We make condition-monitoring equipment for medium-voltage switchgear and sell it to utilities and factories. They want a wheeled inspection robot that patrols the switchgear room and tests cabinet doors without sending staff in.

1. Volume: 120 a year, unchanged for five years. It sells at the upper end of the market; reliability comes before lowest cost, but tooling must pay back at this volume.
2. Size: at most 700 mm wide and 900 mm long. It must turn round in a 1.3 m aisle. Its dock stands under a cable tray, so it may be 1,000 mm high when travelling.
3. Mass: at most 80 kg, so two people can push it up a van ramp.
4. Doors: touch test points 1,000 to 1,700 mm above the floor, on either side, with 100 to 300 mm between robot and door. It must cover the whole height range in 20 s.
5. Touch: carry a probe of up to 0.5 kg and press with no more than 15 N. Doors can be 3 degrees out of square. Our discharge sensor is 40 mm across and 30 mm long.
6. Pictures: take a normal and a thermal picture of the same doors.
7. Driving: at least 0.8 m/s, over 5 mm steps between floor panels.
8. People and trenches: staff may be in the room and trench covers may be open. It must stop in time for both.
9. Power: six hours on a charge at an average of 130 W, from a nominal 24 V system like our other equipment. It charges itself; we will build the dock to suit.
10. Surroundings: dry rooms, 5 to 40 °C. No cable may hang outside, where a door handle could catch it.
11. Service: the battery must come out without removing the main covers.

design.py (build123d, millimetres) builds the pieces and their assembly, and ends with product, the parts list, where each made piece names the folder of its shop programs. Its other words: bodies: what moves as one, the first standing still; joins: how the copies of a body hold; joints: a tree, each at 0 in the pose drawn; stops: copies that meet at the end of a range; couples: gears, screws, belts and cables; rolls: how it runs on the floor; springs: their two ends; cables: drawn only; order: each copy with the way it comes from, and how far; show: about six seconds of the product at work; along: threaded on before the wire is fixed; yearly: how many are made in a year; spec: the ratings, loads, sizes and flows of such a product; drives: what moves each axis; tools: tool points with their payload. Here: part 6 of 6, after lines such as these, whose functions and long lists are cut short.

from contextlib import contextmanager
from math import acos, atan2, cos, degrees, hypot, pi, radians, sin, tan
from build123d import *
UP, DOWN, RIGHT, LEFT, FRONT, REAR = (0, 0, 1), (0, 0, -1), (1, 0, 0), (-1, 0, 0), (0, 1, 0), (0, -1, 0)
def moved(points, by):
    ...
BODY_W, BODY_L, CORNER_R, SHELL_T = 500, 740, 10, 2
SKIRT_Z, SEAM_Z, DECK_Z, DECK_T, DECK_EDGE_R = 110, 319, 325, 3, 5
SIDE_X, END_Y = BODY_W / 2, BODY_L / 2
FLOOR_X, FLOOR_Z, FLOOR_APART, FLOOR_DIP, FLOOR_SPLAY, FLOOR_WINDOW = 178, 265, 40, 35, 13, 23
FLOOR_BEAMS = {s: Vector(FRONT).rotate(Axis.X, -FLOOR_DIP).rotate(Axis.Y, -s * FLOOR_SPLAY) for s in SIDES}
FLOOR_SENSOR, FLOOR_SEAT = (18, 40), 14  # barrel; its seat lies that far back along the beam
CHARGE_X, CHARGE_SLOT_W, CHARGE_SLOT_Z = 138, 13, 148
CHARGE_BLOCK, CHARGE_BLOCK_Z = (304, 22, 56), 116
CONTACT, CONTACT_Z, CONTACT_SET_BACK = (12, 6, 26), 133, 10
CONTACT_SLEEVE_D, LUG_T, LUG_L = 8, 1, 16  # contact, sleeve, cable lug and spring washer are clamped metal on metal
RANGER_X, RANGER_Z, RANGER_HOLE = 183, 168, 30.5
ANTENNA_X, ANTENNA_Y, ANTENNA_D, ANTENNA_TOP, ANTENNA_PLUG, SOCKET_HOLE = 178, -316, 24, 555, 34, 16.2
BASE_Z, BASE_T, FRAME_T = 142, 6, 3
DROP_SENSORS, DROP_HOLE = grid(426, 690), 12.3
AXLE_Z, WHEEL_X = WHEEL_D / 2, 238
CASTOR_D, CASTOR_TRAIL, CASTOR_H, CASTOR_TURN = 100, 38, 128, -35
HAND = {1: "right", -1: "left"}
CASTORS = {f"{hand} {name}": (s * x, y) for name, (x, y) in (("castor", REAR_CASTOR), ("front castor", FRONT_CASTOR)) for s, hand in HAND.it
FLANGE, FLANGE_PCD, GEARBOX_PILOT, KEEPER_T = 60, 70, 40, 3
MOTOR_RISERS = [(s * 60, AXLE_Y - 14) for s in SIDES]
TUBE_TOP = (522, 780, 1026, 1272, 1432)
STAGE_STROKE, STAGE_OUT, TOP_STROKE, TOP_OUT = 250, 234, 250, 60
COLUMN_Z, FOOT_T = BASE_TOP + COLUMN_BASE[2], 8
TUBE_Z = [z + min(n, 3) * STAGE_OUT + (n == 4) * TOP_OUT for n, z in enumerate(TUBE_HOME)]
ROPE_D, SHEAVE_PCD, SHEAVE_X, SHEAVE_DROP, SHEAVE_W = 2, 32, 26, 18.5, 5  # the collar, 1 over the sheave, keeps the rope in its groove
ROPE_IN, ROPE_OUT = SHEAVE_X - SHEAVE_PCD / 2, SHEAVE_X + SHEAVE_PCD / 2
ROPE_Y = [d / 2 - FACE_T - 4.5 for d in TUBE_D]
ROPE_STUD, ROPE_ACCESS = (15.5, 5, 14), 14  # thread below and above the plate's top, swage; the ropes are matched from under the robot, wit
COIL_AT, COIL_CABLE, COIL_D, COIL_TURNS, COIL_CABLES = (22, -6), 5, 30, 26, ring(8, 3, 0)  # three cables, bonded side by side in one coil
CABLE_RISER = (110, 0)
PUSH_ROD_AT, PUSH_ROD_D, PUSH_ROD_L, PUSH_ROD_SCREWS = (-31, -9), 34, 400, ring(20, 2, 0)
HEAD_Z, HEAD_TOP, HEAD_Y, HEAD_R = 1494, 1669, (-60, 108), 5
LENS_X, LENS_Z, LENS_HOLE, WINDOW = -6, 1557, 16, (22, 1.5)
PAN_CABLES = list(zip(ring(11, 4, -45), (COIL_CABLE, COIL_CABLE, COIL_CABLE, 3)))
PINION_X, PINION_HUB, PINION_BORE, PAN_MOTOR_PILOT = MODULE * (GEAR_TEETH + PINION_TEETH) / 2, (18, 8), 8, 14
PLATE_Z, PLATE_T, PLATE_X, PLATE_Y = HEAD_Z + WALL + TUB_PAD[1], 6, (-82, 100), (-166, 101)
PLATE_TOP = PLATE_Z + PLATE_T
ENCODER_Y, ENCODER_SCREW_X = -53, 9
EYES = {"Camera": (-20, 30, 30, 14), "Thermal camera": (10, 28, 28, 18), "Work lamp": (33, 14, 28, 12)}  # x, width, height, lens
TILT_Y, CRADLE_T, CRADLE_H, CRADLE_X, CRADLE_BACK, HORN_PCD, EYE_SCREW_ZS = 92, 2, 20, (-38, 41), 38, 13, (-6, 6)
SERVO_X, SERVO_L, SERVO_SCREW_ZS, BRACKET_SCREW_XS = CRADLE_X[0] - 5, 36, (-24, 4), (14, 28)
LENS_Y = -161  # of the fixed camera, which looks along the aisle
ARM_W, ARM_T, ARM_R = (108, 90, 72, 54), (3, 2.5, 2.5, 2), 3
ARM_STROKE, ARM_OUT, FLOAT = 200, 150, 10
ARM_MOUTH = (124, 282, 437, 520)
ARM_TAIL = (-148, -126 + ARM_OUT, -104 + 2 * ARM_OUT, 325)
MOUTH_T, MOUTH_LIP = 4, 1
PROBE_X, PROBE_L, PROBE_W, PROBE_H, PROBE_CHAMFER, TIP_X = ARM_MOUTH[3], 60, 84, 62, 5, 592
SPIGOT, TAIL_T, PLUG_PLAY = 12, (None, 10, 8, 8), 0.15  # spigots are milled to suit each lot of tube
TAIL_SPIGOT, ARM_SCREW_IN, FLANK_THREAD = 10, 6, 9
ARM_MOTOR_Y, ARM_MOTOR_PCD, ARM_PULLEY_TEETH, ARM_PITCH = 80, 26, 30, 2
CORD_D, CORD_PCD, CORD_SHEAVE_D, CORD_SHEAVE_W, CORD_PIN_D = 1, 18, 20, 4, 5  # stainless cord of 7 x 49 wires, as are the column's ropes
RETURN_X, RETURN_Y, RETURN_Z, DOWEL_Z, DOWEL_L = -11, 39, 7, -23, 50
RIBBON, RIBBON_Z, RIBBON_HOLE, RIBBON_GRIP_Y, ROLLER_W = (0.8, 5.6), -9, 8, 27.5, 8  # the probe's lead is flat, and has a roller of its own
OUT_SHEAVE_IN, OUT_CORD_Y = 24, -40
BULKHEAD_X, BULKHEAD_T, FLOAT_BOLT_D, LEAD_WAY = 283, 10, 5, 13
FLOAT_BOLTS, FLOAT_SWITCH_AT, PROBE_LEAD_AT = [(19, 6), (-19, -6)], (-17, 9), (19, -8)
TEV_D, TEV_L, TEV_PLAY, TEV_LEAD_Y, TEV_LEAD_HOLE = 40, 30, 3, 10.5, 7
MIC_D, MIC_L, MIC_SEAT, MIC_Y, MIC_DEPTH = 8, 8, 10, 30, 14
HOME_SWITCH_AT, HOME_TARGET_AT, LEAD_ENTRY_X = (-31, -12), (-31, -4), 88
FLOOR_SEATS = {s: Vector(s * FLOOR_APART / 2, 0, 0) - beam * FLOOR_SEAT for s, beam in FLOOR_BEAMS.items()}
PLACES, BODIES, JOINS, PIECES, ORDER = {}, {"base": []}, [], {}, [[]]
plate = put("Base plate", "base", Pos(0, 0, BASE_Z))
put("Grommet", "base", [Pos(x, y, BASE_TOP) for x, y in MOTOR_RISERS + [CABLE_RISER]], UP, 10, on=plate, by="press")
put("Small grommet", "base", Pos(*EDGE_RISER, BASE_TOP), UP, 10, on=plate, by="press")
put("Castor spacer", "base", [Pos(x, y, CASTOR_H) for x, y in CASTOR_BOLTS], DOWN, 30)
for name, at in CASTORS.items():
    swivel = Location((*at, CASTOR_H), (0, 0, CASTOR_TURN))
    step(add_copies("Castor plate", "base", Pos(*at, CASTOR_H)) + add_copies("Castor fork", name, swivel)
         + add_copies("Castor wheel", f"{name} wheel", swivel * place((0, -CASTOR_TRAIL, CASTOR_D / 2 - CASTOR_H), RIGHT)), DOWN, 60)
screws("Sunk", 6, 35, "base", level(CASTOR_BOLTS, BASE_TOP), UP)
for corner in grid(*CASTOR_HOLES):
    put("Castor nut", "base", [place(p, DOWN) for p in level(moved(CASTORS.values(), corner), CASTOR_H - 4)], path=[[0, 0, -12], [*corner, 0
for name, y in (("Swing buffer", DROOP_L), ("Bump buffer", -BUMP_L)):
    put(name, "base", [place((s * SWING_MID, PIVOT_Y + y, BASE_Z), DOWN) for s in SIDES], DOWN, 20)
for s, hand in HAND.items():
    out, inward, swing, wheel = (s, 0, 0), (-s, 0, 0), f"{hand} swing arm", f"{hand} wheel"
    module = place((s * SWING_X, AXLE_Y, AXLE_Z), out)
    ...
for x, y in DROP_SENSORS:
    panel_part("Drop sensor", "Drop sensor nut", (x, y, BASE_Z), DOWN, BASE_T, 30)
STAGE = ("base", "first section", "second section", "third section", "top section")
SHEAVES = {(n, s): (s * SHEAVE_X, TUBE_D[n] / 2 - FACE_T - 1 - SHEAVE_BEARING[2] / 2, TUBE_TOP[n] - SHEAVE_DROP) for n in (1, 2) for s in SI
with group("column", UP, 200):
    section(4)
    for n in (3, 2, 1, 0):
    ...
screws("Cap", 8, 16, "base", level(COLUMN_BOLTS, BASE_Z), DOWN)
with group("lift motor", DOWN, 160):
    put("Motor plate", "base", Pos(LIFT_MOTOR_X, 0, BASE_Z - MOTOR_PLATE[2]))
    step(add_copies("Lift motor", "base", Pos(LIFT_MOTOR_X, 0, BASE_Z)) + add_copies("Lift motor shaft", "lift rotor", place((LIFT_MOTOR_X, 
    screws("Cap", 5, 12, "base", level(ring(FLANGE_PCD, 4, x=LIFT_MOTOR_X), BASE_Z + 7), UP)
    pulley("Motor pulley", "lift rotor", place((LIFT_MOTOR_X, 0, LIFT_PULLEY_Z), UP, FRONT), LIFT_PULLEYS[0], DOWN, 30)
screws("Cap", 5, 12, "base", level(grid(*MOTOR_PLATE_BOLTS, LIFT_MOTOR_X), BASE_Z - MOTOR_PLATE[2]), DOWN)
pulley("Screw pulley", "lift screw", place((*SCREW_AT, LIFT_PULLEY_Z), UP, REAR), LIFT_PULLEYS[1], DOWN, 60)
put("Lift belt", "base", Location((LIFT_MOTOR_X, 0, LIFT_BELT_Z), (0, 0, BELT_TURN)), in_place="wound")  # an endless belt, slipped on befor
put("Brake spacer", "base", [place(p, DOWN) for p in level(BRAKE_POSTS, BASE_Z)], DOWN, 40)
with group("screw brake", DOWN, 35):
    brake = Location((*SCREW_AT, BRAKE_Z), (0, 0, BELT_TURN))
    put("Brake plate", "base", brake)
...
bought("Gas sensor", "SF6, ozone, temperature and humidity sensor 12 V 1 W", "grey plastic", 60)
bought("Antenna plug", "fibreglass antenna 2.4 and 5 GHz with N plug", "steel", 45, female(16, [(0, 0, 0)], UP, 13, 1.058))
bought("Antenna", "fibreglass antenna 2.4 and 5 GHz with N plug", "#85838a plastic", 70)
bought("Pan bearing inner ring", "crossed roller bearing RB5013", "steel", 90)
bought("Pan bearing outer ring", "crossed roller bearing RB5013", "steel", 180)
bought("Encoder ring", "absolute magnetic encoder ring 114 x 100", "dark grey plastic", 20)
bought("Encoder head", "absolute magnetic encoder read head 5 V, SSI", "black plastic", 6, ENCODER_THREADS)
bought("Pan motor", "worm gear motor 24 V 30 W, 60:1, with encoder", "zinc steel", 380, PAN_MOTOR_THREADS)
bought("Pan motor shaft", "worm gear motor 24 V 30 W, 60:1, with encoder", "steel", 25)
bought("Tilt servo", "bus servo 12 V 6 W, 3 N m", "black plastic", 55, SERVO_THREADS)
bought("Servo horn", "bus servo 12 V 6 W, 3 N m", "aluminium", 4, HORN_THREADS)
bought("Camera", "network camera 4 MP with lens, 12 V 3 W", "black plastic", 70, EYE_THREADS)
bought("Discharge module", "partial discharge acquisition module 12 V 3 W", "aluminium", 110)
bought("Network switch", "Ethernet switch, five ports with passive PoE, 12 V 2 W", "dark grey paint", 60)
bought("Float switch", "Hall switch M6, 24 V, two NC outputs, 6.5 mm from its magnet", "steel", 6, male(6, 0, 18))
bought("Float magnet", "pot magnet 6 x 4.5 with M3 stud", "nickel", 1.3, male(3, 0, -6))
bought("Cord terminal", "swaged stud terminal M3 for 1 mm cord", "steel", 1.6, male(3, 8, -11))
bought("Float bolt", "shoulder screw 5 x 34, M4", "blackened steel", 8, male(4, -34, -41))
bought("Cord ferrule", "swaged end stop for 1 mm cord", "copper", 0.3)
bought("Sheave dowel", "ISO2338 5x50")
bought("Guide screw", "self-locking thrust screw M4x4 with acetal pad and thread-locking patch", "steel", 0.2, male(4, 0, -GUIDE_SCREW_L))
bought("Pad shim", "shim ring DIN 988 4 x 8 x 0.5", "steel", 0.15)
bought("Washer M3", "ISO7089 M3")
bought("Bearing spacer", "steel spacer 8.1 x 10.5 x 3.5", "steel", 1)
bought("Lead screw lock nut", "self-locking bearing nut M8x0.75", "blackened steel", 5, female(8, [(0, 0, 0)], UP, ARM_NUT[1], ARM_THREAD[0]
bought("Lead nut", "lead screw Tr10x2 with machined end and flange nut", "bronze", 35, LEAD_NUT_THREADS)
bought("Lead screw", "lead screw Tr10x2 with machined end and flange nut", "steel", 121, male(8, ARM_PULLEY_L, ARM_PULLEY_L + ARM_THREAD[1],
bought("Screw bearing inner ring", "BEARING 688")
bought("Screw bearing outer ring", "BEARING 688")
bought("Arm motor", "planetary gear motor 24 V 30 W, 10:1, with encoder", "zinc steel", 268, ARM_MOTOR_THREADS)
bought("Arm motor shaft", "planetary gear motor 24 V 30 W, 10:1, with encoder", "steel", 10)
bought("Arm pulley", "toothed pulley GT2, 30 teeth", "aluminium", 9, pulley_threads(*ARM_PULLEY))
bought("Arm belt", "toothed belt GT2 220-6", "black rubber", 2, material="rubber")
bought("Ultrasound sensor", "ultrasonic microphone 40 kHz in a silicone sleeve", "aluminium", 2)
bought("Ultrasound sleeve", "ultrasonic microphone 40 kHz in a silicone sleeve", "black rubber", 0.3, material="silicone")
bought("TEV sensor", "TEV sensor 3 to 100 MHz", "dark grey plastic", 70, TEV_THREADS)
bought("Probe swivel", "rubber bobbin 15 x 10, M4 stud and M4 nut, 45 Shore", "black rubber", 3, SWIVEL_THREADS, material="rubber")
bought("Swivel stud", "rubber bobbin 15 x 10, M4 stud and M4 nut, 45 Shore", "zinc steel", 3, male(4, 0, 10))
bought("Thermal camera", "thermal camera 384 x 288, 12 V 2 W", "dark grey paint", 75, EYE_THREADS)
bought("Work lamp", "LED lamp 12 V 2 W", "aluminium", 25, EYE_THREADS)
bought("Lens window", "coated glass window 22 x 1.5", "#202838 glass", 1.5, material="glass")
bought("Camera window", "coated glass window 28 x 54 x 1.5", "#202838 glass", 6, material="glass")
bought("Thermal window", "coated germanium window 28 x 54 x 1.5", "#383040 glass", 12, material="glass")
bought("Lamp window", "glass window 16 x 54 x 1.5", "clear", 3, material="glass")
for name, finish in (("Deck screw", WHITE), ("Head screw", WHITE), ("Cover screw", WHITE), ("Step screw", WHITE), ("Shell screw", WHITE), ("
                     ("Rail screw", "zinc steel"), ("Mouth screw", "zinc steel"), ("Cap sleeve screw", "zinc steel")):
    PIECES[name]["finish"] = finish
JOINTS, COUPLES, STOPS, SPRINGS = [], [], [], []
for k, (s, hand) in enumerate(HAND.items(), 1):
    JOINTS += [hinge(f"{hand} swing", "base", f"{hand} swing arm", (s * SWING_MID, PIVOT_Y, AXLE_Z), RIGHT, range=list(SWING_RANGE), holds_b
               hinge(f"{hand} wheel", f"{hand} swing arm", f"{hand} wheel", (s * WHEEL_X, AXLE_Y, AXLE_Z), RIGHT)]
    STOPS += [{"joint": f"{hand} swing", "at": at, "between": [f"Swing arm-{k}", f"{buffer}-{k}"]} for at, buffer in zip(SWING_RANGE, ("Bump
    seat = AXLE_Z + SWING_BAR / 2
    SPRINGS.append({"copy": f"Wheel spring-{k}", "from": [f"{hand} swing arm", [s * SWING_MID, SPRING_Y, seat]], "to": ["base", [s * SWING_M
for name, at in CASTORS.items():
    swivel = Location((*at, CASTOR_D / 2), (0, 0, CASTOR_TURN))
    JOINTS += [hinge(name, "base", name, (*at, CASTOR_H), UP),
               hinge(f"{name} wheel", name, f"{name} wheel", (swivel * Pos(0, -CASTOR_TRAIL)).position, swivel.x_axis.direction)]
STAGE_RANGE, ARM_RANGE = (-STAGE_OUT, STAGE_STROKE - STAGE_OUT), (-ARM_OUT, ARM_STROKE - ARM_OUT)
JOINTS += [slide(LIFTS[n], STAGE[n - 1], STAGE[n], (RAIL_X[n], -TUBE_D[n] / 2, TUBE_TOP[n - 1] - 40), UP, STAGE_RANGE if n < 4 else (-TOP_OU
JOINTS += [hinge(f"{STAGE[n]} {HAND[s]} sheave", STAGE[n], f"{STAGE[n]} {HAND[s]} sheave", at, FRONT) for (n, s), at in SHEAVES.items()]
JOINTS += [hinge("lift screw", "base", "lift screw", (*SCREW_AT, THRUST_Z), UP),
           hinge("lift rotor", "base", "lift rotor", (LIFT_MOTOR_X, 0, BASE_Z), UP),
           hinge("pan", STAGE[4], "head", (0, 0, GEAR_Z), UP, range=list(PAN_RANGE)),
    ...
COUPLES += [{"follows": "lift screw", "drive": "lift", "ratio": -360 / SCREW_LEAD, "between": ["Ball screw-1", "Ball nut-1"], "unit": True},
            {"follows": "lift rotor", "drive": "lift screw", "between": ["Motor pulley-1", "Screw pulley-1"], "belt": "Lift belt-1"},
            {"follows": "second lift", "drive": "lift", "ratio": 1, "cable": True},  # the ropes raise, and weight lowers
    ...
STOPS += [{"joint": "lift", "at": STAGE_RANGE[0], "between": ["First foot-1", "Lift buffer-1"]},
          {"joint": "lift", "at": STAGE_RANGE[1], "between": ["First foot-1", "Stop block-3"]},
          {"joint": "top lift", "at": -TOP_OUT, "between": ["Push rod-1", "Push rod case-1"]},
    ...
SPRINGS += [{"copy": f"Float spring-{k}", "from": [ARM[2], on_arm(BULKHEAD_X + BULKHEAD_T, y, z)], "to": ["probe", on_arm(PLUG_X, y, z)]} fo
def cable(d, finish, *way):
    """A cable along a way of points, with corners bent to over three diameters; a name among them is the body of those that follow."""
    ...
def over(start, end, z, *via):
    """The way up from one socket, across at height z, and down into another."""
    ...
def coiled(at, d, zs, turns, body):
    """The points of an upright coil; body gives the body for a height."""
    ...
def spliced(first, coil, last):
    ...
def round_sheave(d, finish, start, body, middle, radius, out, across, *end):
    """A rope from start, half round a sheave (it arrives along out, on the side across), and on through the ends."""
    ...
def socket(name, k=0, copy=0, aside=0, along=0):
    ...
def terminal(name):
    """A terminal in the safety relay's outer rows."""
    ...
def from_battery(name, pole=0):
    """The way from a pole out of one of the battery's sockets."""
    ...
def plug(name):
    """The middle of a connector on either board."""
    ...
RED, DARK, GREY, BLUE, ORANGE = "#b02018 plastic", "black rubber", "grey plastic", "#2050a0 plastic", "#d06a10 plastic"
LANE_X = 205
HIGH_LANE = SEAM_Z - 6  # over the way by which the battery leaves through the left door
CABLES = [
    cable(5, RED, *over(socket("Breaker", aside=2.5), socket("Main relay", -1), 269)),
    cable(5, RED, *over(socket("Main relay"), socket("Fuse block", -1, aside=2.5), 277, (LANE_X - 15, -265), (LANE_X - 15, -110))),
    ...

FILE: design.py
for k, (s, hand) in enumerate(HAND.items()):
    contact = (s * CHARGE_X, -END_Y + SHELL_T + CHARGE_BLOCK[1] + 3.5, CONTACT_Z + LUG_L)
    load, charge, beyond = from_battery("load", k), from_battery("charge", k), socket("Charge guard", 1) if s > 0 else contact
    CABLES += [cable(5, (RED, DARK)[k], *load, (*socket("Breaker", s)[:2], load[1][2]), socket("Breaker", s)),
               cable(4, (RED, DARK)[k], *charge, *[(-CHARGE_X / 2, charge[1][1], 200)] * (s < 0), (*beyond[:2], 200), beyond),
               *[cable(4, RED, *over(socket("Charge guard", -1), contact, 200))] * (s > 0),
               cable(4, DARK, (s * ANTENNA_X, ANTENNA_Y, SEAM_Z + FRAME_T - 18), (s * ANTENNA_X, ANTENNA_Y, 280),
                     *over((s * (LANE_X + 14), ANTENNA_Y, 280), socket("Router", 1, aside=3 * s), HIGH_LANE, (s * (LANE_X + 14), 327)))]
    for d, finish, start, (x, y), z in ((6, ORANGE, socket("Servo drive", -1, k, 3), (3, 0), 256), (4, GREY, socket("Servo drive", -1, k, -3), (-3, 0), 248),
                                        (3, ORANGE, socket("Brake release", aside=3 * s), (-1, 5), 232 + 4 * k)):  # motor, encoder, brake
        *way, end = over(start, (MOTOR_RISERS[k][0] + x, MOTOR_RISERS[k][1] + y, AXLE_Z + FLANGE / 2), z)
        CABLES.append(cable(d, finish, *way, f"{hand} swing arm", end))
    for end, name in ((1, "front"), (-1, "rear")):
        lane, z = [(s * LANE_X, 118)] * (end < 0), 255 if end > 0 else HIGH_LANE
        ranger = (s * RANGER_X, end * (END_Y - 42), RANGER_Z)
        CABLES.append(cable(3, GREY, ranger, (ranger[0], ranger[1] - end * 12, RANGER_Z), *over((s * (LANE_X - 5), ranger[1] - end * 30, RANGER_Z), plug(f"{name} {hand} ranger"), z - 4, *lane)))
    (x, y), field = DROP_SENSORS[0], (s * (RANGER_X + 8), 42 - END_Y, RANGER_Z + 6)
    CABLES += [cable(3, ORANGE, *over((s * x, -y, BASE_Z + 28), terminal(f"rear {hand} drop"), HIGH_LANE, (s * (LANE_X + 8), 235))),
               cable(3, ORANGE, (s * x, y, BASE_Z + 28), (s * x, y, 235), *over((s * x, y - 22, 235), terminal(f"front {hand} drop"), 264)),
               cable(3, ORANGE, field, (field[0], field[1] + 8, field[2]), *over((s * (LANE_X + 2), field[1] + 20, field[2]), terminal(f"rear {hand} ranger"), HIGH_LANE - 3, (s * (LANE_X + 4), -280), (s * (LANE_X + 4), 228)))]
    for side, track, lead in ((s, "tyre", 24), (-s, "castor", 14)):
        seat = Vector(s * FLOOR_X, END_Y - SHELL_T, FLOOR_Z) + FLOOR_SEATS[side]
        tail, bend = (tuple(seat - FLOOR_BEAMS[side] * (FLOOR_SENSOR[1] + back)) for back in (0, lead))
        CABLES.append(cable(3, ORANGE, tail, *over(bend, terminal(f"{hand} {track} track"), bend[2])[1:]))

# Up the column, in one coil: the motor rail's pair, Ethernet, and the logic rail with CAN. The coil hangs from the strain relief in the pan spindle,
# so it also takes the pan's twist. A small coil leads back down to the push rod.
stage_at = lambda z: STAGE[sum(z > foot - 120 for foot in TUBE_Z[1:4]) + (z > TUBE_Z[3] + 300)]
COLUMN_CABLES = ((RED, socket("Fuse block", -1, aside=3), [], plug("motor rail")), (BLUE, socket("Router", 0, aside=3), [(105, 110)], socket("Network switch")),
                 (GREY, plug("column bus"), [(100, 110)], plug("column")))
for k, (finish, start, via, end) in enumerate(COLUMN_CABLES):
    riser, grip, entry, up = moved(COIL_CABLES, CABLE_RISER)[k], moved(COIL_CABLES, COIL_AT)[k], PAN_CABLES[k][0], k * COIL_CABLE
    CABLES.append(spliced(cable(COIL_CABLE, finish, *over(start, (*riser, 126), 240 + 2 * up, *via), (*grip, 126), (*grip, COLUMN_Z + 8)),
                          coiled(COIL_AT, COIL_D, (COLUMN_Z + 42 + up, TUBE_TOP[4] - 80 + up), COIL_TURNS + 0.25, stage_at),
                          cable(COIL_CABLE, finish, STAGE[4], (*entry, TUBE_TOP[4] - 8), "head", *over((*entry, PLATE_TOP), end, PLATE_TOP + 45 + up)[1:])))
entry = PAN_CABLES[3][0]
CABLES += [
    spliced(cable(3, GREY, STAGE[3], *[(PUSH_ROD_AT[0] + 14, PUSH_ROD_AT[1], TUBE_Z[3] + PUSH_ROD_L + z) for z in (0, 3)]),
            coiled(PUSH_ROD_AT, 28, (TUBE_Z[3] + PUSH_ROD_L + 12, TUBE_TOP[4] - 45), 8, lambda z: STAGE[3 + (z > TUBE_TOP[4] - 75)])[1:-1],
            cable(3, GREY, STAGE[4], (*entry, TUBE_TOP[4] - 8), "head", *over((*entry, PLATE_TOP), plug("push rod"), PLATE_TOP + 55)[1:])),
    cable(4, RED, *over(socket("Contactor", aside=3), socket("Brake relay", 1, aside=-2.5, along=-3), 248)),  # the head's motor rail, on to its fuse
    cable(4, RED, *over(socket("Brake relay", 1, aside=2.5, along=-3), socket("Fuse block", 1, aside=-3), 236)),
]

# In the head
HEAD_LANE = PLATE_TOP + 50
CABLES += [
    cable(4, ORANGE, "head", *over((PINION_X, 90, PLATE_TOP + 36), plug("pan"), HEAD_LANE + 4, (50, 40))),
    cable(4, ORANGE, "head", on_arm(ARM_TAIL[0] + 94, ARM_MOTOR_Y + 4), *over(on_arm(-41, ARM_MOTOR_Y + 4), plug("arm"), HEAD_LANE + 32, (-75, 72))),
    cable(3, GREY, "head", *over((0, ENCODER_Y, PLATE_Z), plug("pan encoder"), HEAD_LANE - 15)),
    cable(3, GREY, "head", *over((SERVO_X - 25, TILT_Y, LENS_Z + 10), plug("tilt"), HEAD_LANE + 25, (-62, 50))),
    cable(3, DARK, "head", *over(plug("12 V"), socket("Network switch", -1), HEAD_LANE - 10)),
    cable(3, BLUE, "head", *over((LENS_X, LENS_Y + 28, LENS_Z + 15), socket("Network switch", 1), LENS_Z + 30)),
    *[cable(3, finish, "camera", (x, TILT_Y - CRADLE_BACK, LENS_Z + 12), (x, TILT_Y - CRADLE_BACK - 12, LENS_Z + 12), "head", (x, 10, LENS_Z + 28), (*end[:2], LENS_Z + 28), end)
      for (x, *_), finish, end in zip(EYES.values(), (BLUE, BLUE, DARK), (socket("Network switch", 0, aside=3), socket("Network switch", 1, aside=3), plug("lamp rail")))],
    cable(3, BLUE, "head", *over(socket("Discharge module"), socket("Network switch", -1, aside=-3), HEAD_LANE - 10)),
    cable(2, GREY, "head", on_arm(ARM_TAIL[0], HOME_SWITCH_AT[0], HOME_SWITCH_AT[1] - 9), on_arm(END_X - 9, HOME_SWITCH_AT[0], -21), on_arm(END_X - 9, ARM_W[0] / 2 + 6, -21),
          on_arm(-100, ARM_W[0] / 2 + 6, -21), *over(on_arm(-78, ARM_MOTOR_Y, -21), plug("home"), HEAD_LANE + 24)),
    cable(2, GREY, "head", *over(socket("Discharge module", -1), plug("float"), HEAD_LANE - 4, (-70, -70))),
]

# The probe lead is a ribbon of seven coaxial cores, bent round eleven times its thickness. It follows the return cord between two grips, so its length never changes.
# Its cores for microphone and float switch branch off at the sensor's plug.
RETURN_OUT, RETURN_IN = RETURN_Y + CORD_PCD / 2, RETURN_Y - CORD_PCD / 2
CABLES += [
    spliced(cable(RIBBON[0], DARK, "head", *over(socket("Discharge module", 1), on_arm(LEAD_ENTRY_X, 85, RIBBON_Z), HEAD_LANE + 16, (75, -20)),
                  on_arm(LEAD_ENTRY_X, RETURN_OUT, RIBBON_Z), on_arm(LEAD_ENTRY_X - 8, RETURN_OUT, RIBBON_Z)),
            round_sheave(RIBBON[0], DARK, [], ARM[1], RETURN_SHEAVES["lead sheave"], CORD_PCD / 2, LEFT, FRONT)["through"],
            cable(RIBBON[0], DARK, ARM[2], on_arm(ARM_TAIL[2] - TAIL_T[2], RIBBON_GRIP_Y, RIBBON_Z), on_arm(ARM_TAIL[2] + 30, RIBBON_GRIP_Y, RIBBON_Z), on_arm(BULKHEAD_X - 30, *PROBE_LEAD_AT),
                  "probe", on_arm(ARM_TAIL[3] + 30, *PROBE_LEAD_AT), on_arm(PROBE_X - 25, TEV_LEAD_Y), on_arm(TIP_X - TEV_L, TEV_LEAD_Y))),
    cable(1.5, GREY, ARM[2], on_arm(BULKHEAD_X - 4, *FLOAT_SWITCH_AT), on_arm(BULKHEAD_X - 25, *FLOAT_SWITCH_AT), on_arm(BULKHEAD_X - 25, PROBE_LEAD_AT[0], FLOAT_SWITCH_AT[1] + 3),
          on_arm(BULKHEAD_X - 25, PROBE_LEAD_AT[0], PROBE_LEAD_AT[1] + 1.5), "probe", on_arm(ARM_TAIL[3] + 30, PROBE_LEAD_AT[0], PROBE_LEAD_AT[1] + 1.5), on_arm(PROBE_X - 25, TEV_LEAD_Y, 2.2), on_arm(TIP_X - TEV_L, TEV_LEAD_Y, 2.2)),
    cable(1.5, GREY, "probe", on_arm(PROBE_X + PROBE_L - MIC_DEPTH, MIC_Y), on_arm(PROBE_X + 18, MIC_Y), on_arm(PROBE_X + 18, TEV_LEAD_Y - 1), on_arm(TIP_X - TEV_L, TEV_LEAD_Y - 1, -2.2)),
    round_sheave(CORD_D, "steel", [("head", on_arm(END_X + 18, OUT_CORD_Y + 1, CORD_PCD / 2)), (ARM[1], on_arm(ARM_TAIL[2] + 5, OUT_CORD_Y + 1, CORD_PCD / 2))], ARM[1], OUT_SHEAVE, CORD_PCD / 2, RIGHT, UP,
                 (ARM[2], on_arm(ARM_TAIL[2], OUT_CORD_Y + 1, -CORD_PCD / 2)), (ARM[2], on_arm(ARM_TAIL[2] - TAIL_T[2] - 3, OUT_CORD_Y + 1, -CORD_PCD / 2))),
    round_sheave(CORD_D, "steel", [("head", on_arm(ARM_MOUTH[0] + MOUTH_T + 3, RETURN_OUT, RETURN_Z))], ARM[1], RETURN_SHEAVES["return sheave"], CORD_PCD / 2, LEFT, FRONT,
                 (ARM[1], on_arm(ARM_TAIL[1] + TAIL_SPIGOT, RETURN_IN, RETURN_Z)), (ARM[2], on_arm(ARM_TAIL[2] - TAIL_T[2], RETURN_IN, RETURN_Z - 4)), (ARM[2], on_arm(ARM_TAIL[2] + TAIL_SPIGOT + 3, RETURN_IN, RETURN_Z - 4))),
    *[round_sheave(ROPE_D, "steel", [(STAGE[n - 1], (s * ROPE_OUT, ROPE_Y[n], TUBE_Z[n - 1] + sum(ROPE_STUD[1:]))), (STAGE[n], (s * ROPE_OUT, ROPE_Y[n], TUBE_Z[n]))], STAGE[n], at, SHEAVE_PCD / 2, UP, (s, 0, 0),
                   (STAGE[n + 1], (s * ROPE_IN, ROPE_Y[n], TUBE_Z[n + 1])), (STAGE[n + 1], (s * ROPE_IN, ROPE_Y[n], TUBE_Z[n + 1] - FOOT_T - 7))) for (n, s), at in SHEAVES.items()],
]

product = {
    "name": "Switchgear room inspection robot",
    "yearly": 120,
    "pieces": PIECES,
    "bodies": BODIES,
    "joins": JOINS,
    "joints": JOINTS,
    "couples": COUPLES,
    "stops": STOPS,
    "springs": SPRINGS,
    "rolls": {"along": FRONT, "wheels": [["right wheel", "Tyre-1"], ["left wheel", "Tyre-2"], *[[f"{name} wheel", f"Castor wheel-{k}"] for k, name in enumerate(CASTORS, 1)]]},
    # The controller drives at 0.3 m/s at most with the column raised, and only with the arm at home.
    "drives": [
        # 0.48 N m x 30 x 0.9 at 3000 rpm
        *[{"joint": f"{hand} wheel", "by": [f"Wheel motor-{k}", f"Wheel motor output-{k}"], "rated": 12, "peak": 30, "speed": 570, "brake": True} for k, hand in enumerate(HAND.values(), 1)],
        # 0.64 N m x 2 on a lead of 5, at 0.8; the head rises three times as fast
        {"joint": "lift", "by": ["Lift motor-1", "Lift motor shaft-1"], "rated": 1200, "peak": 2400, "speed": 40, "brake": True},
        # as sold; 105 N needed
        {"joint": "top lift", "by": ["Push rod case-1", "Push rod-1"], "rated": 300, "peak": 450, "speed": 20},
        # 0.095 N m x 60 x 0.35 x 4 gives 8; the worm holds without power
        {"joint": "pan", "by": ["Pan motor-1", "Pan motor shaft-1"], "rated": 5, "peak": 15, "speed": 30},
        {"joint": "tilt", "by": ["Tilt servo-1", "Servo horn-1"], "rated": 1, "peak": 3, "speed": 30},
        # 0.34 N m at 750 rpm on a lead of 2, at 0.25; the tip runs twice as fast. Guides and 15 N on the door need 160 N
        {"joint": "arm", "by": ["Arm motor-1", "Arm motor shaft-1"], "rated": 250, "peak": 350, "speed": 25},
    ],
    "tools": [{"on": "TEV sensor-1", "at": on_arm(TIP_X), "payload_kg": 0.5}],
    "cables": CABLES,
    "order": ORDER[0],
    "show": [
        {"move": {"arm": ARM_RANGE[0], **{name: -CASTOR_TURN for name in CASTORS}}, "seconds": 0.7},
        {"move": {"lift": STAGE_RANGE[0], "top lift": -TOP_OUT, "pan": -90, "tilt": -20}, "seconds": 1.1},
        {"move": {"roll": 500}, "seconds": 1.2},
        {"move": {"lift": STAGE_RANGE[1], "top lift": 150, "tilt": 20}, "seconds": 1.4},
        {"move": {"pan": 0, "tilt": 0}, "seconds": 0.7},
        {"move": {"arm": ARM_RANGE[1]}, "seconds": 0.9},
        {"move": {"float": -FLOAT / 2}, "seconds": 0.4},
    ],
    "spec": {"grams": 60000, "size": [None, None, HEAD_TOP], "volts": 24, "watts": 130, "run_hours": 6,
             "loads": [{"on": "TEV sensor-1", "newtons": 15, "way": LEFT, "at": on_arm(TIP_X)}]},
}
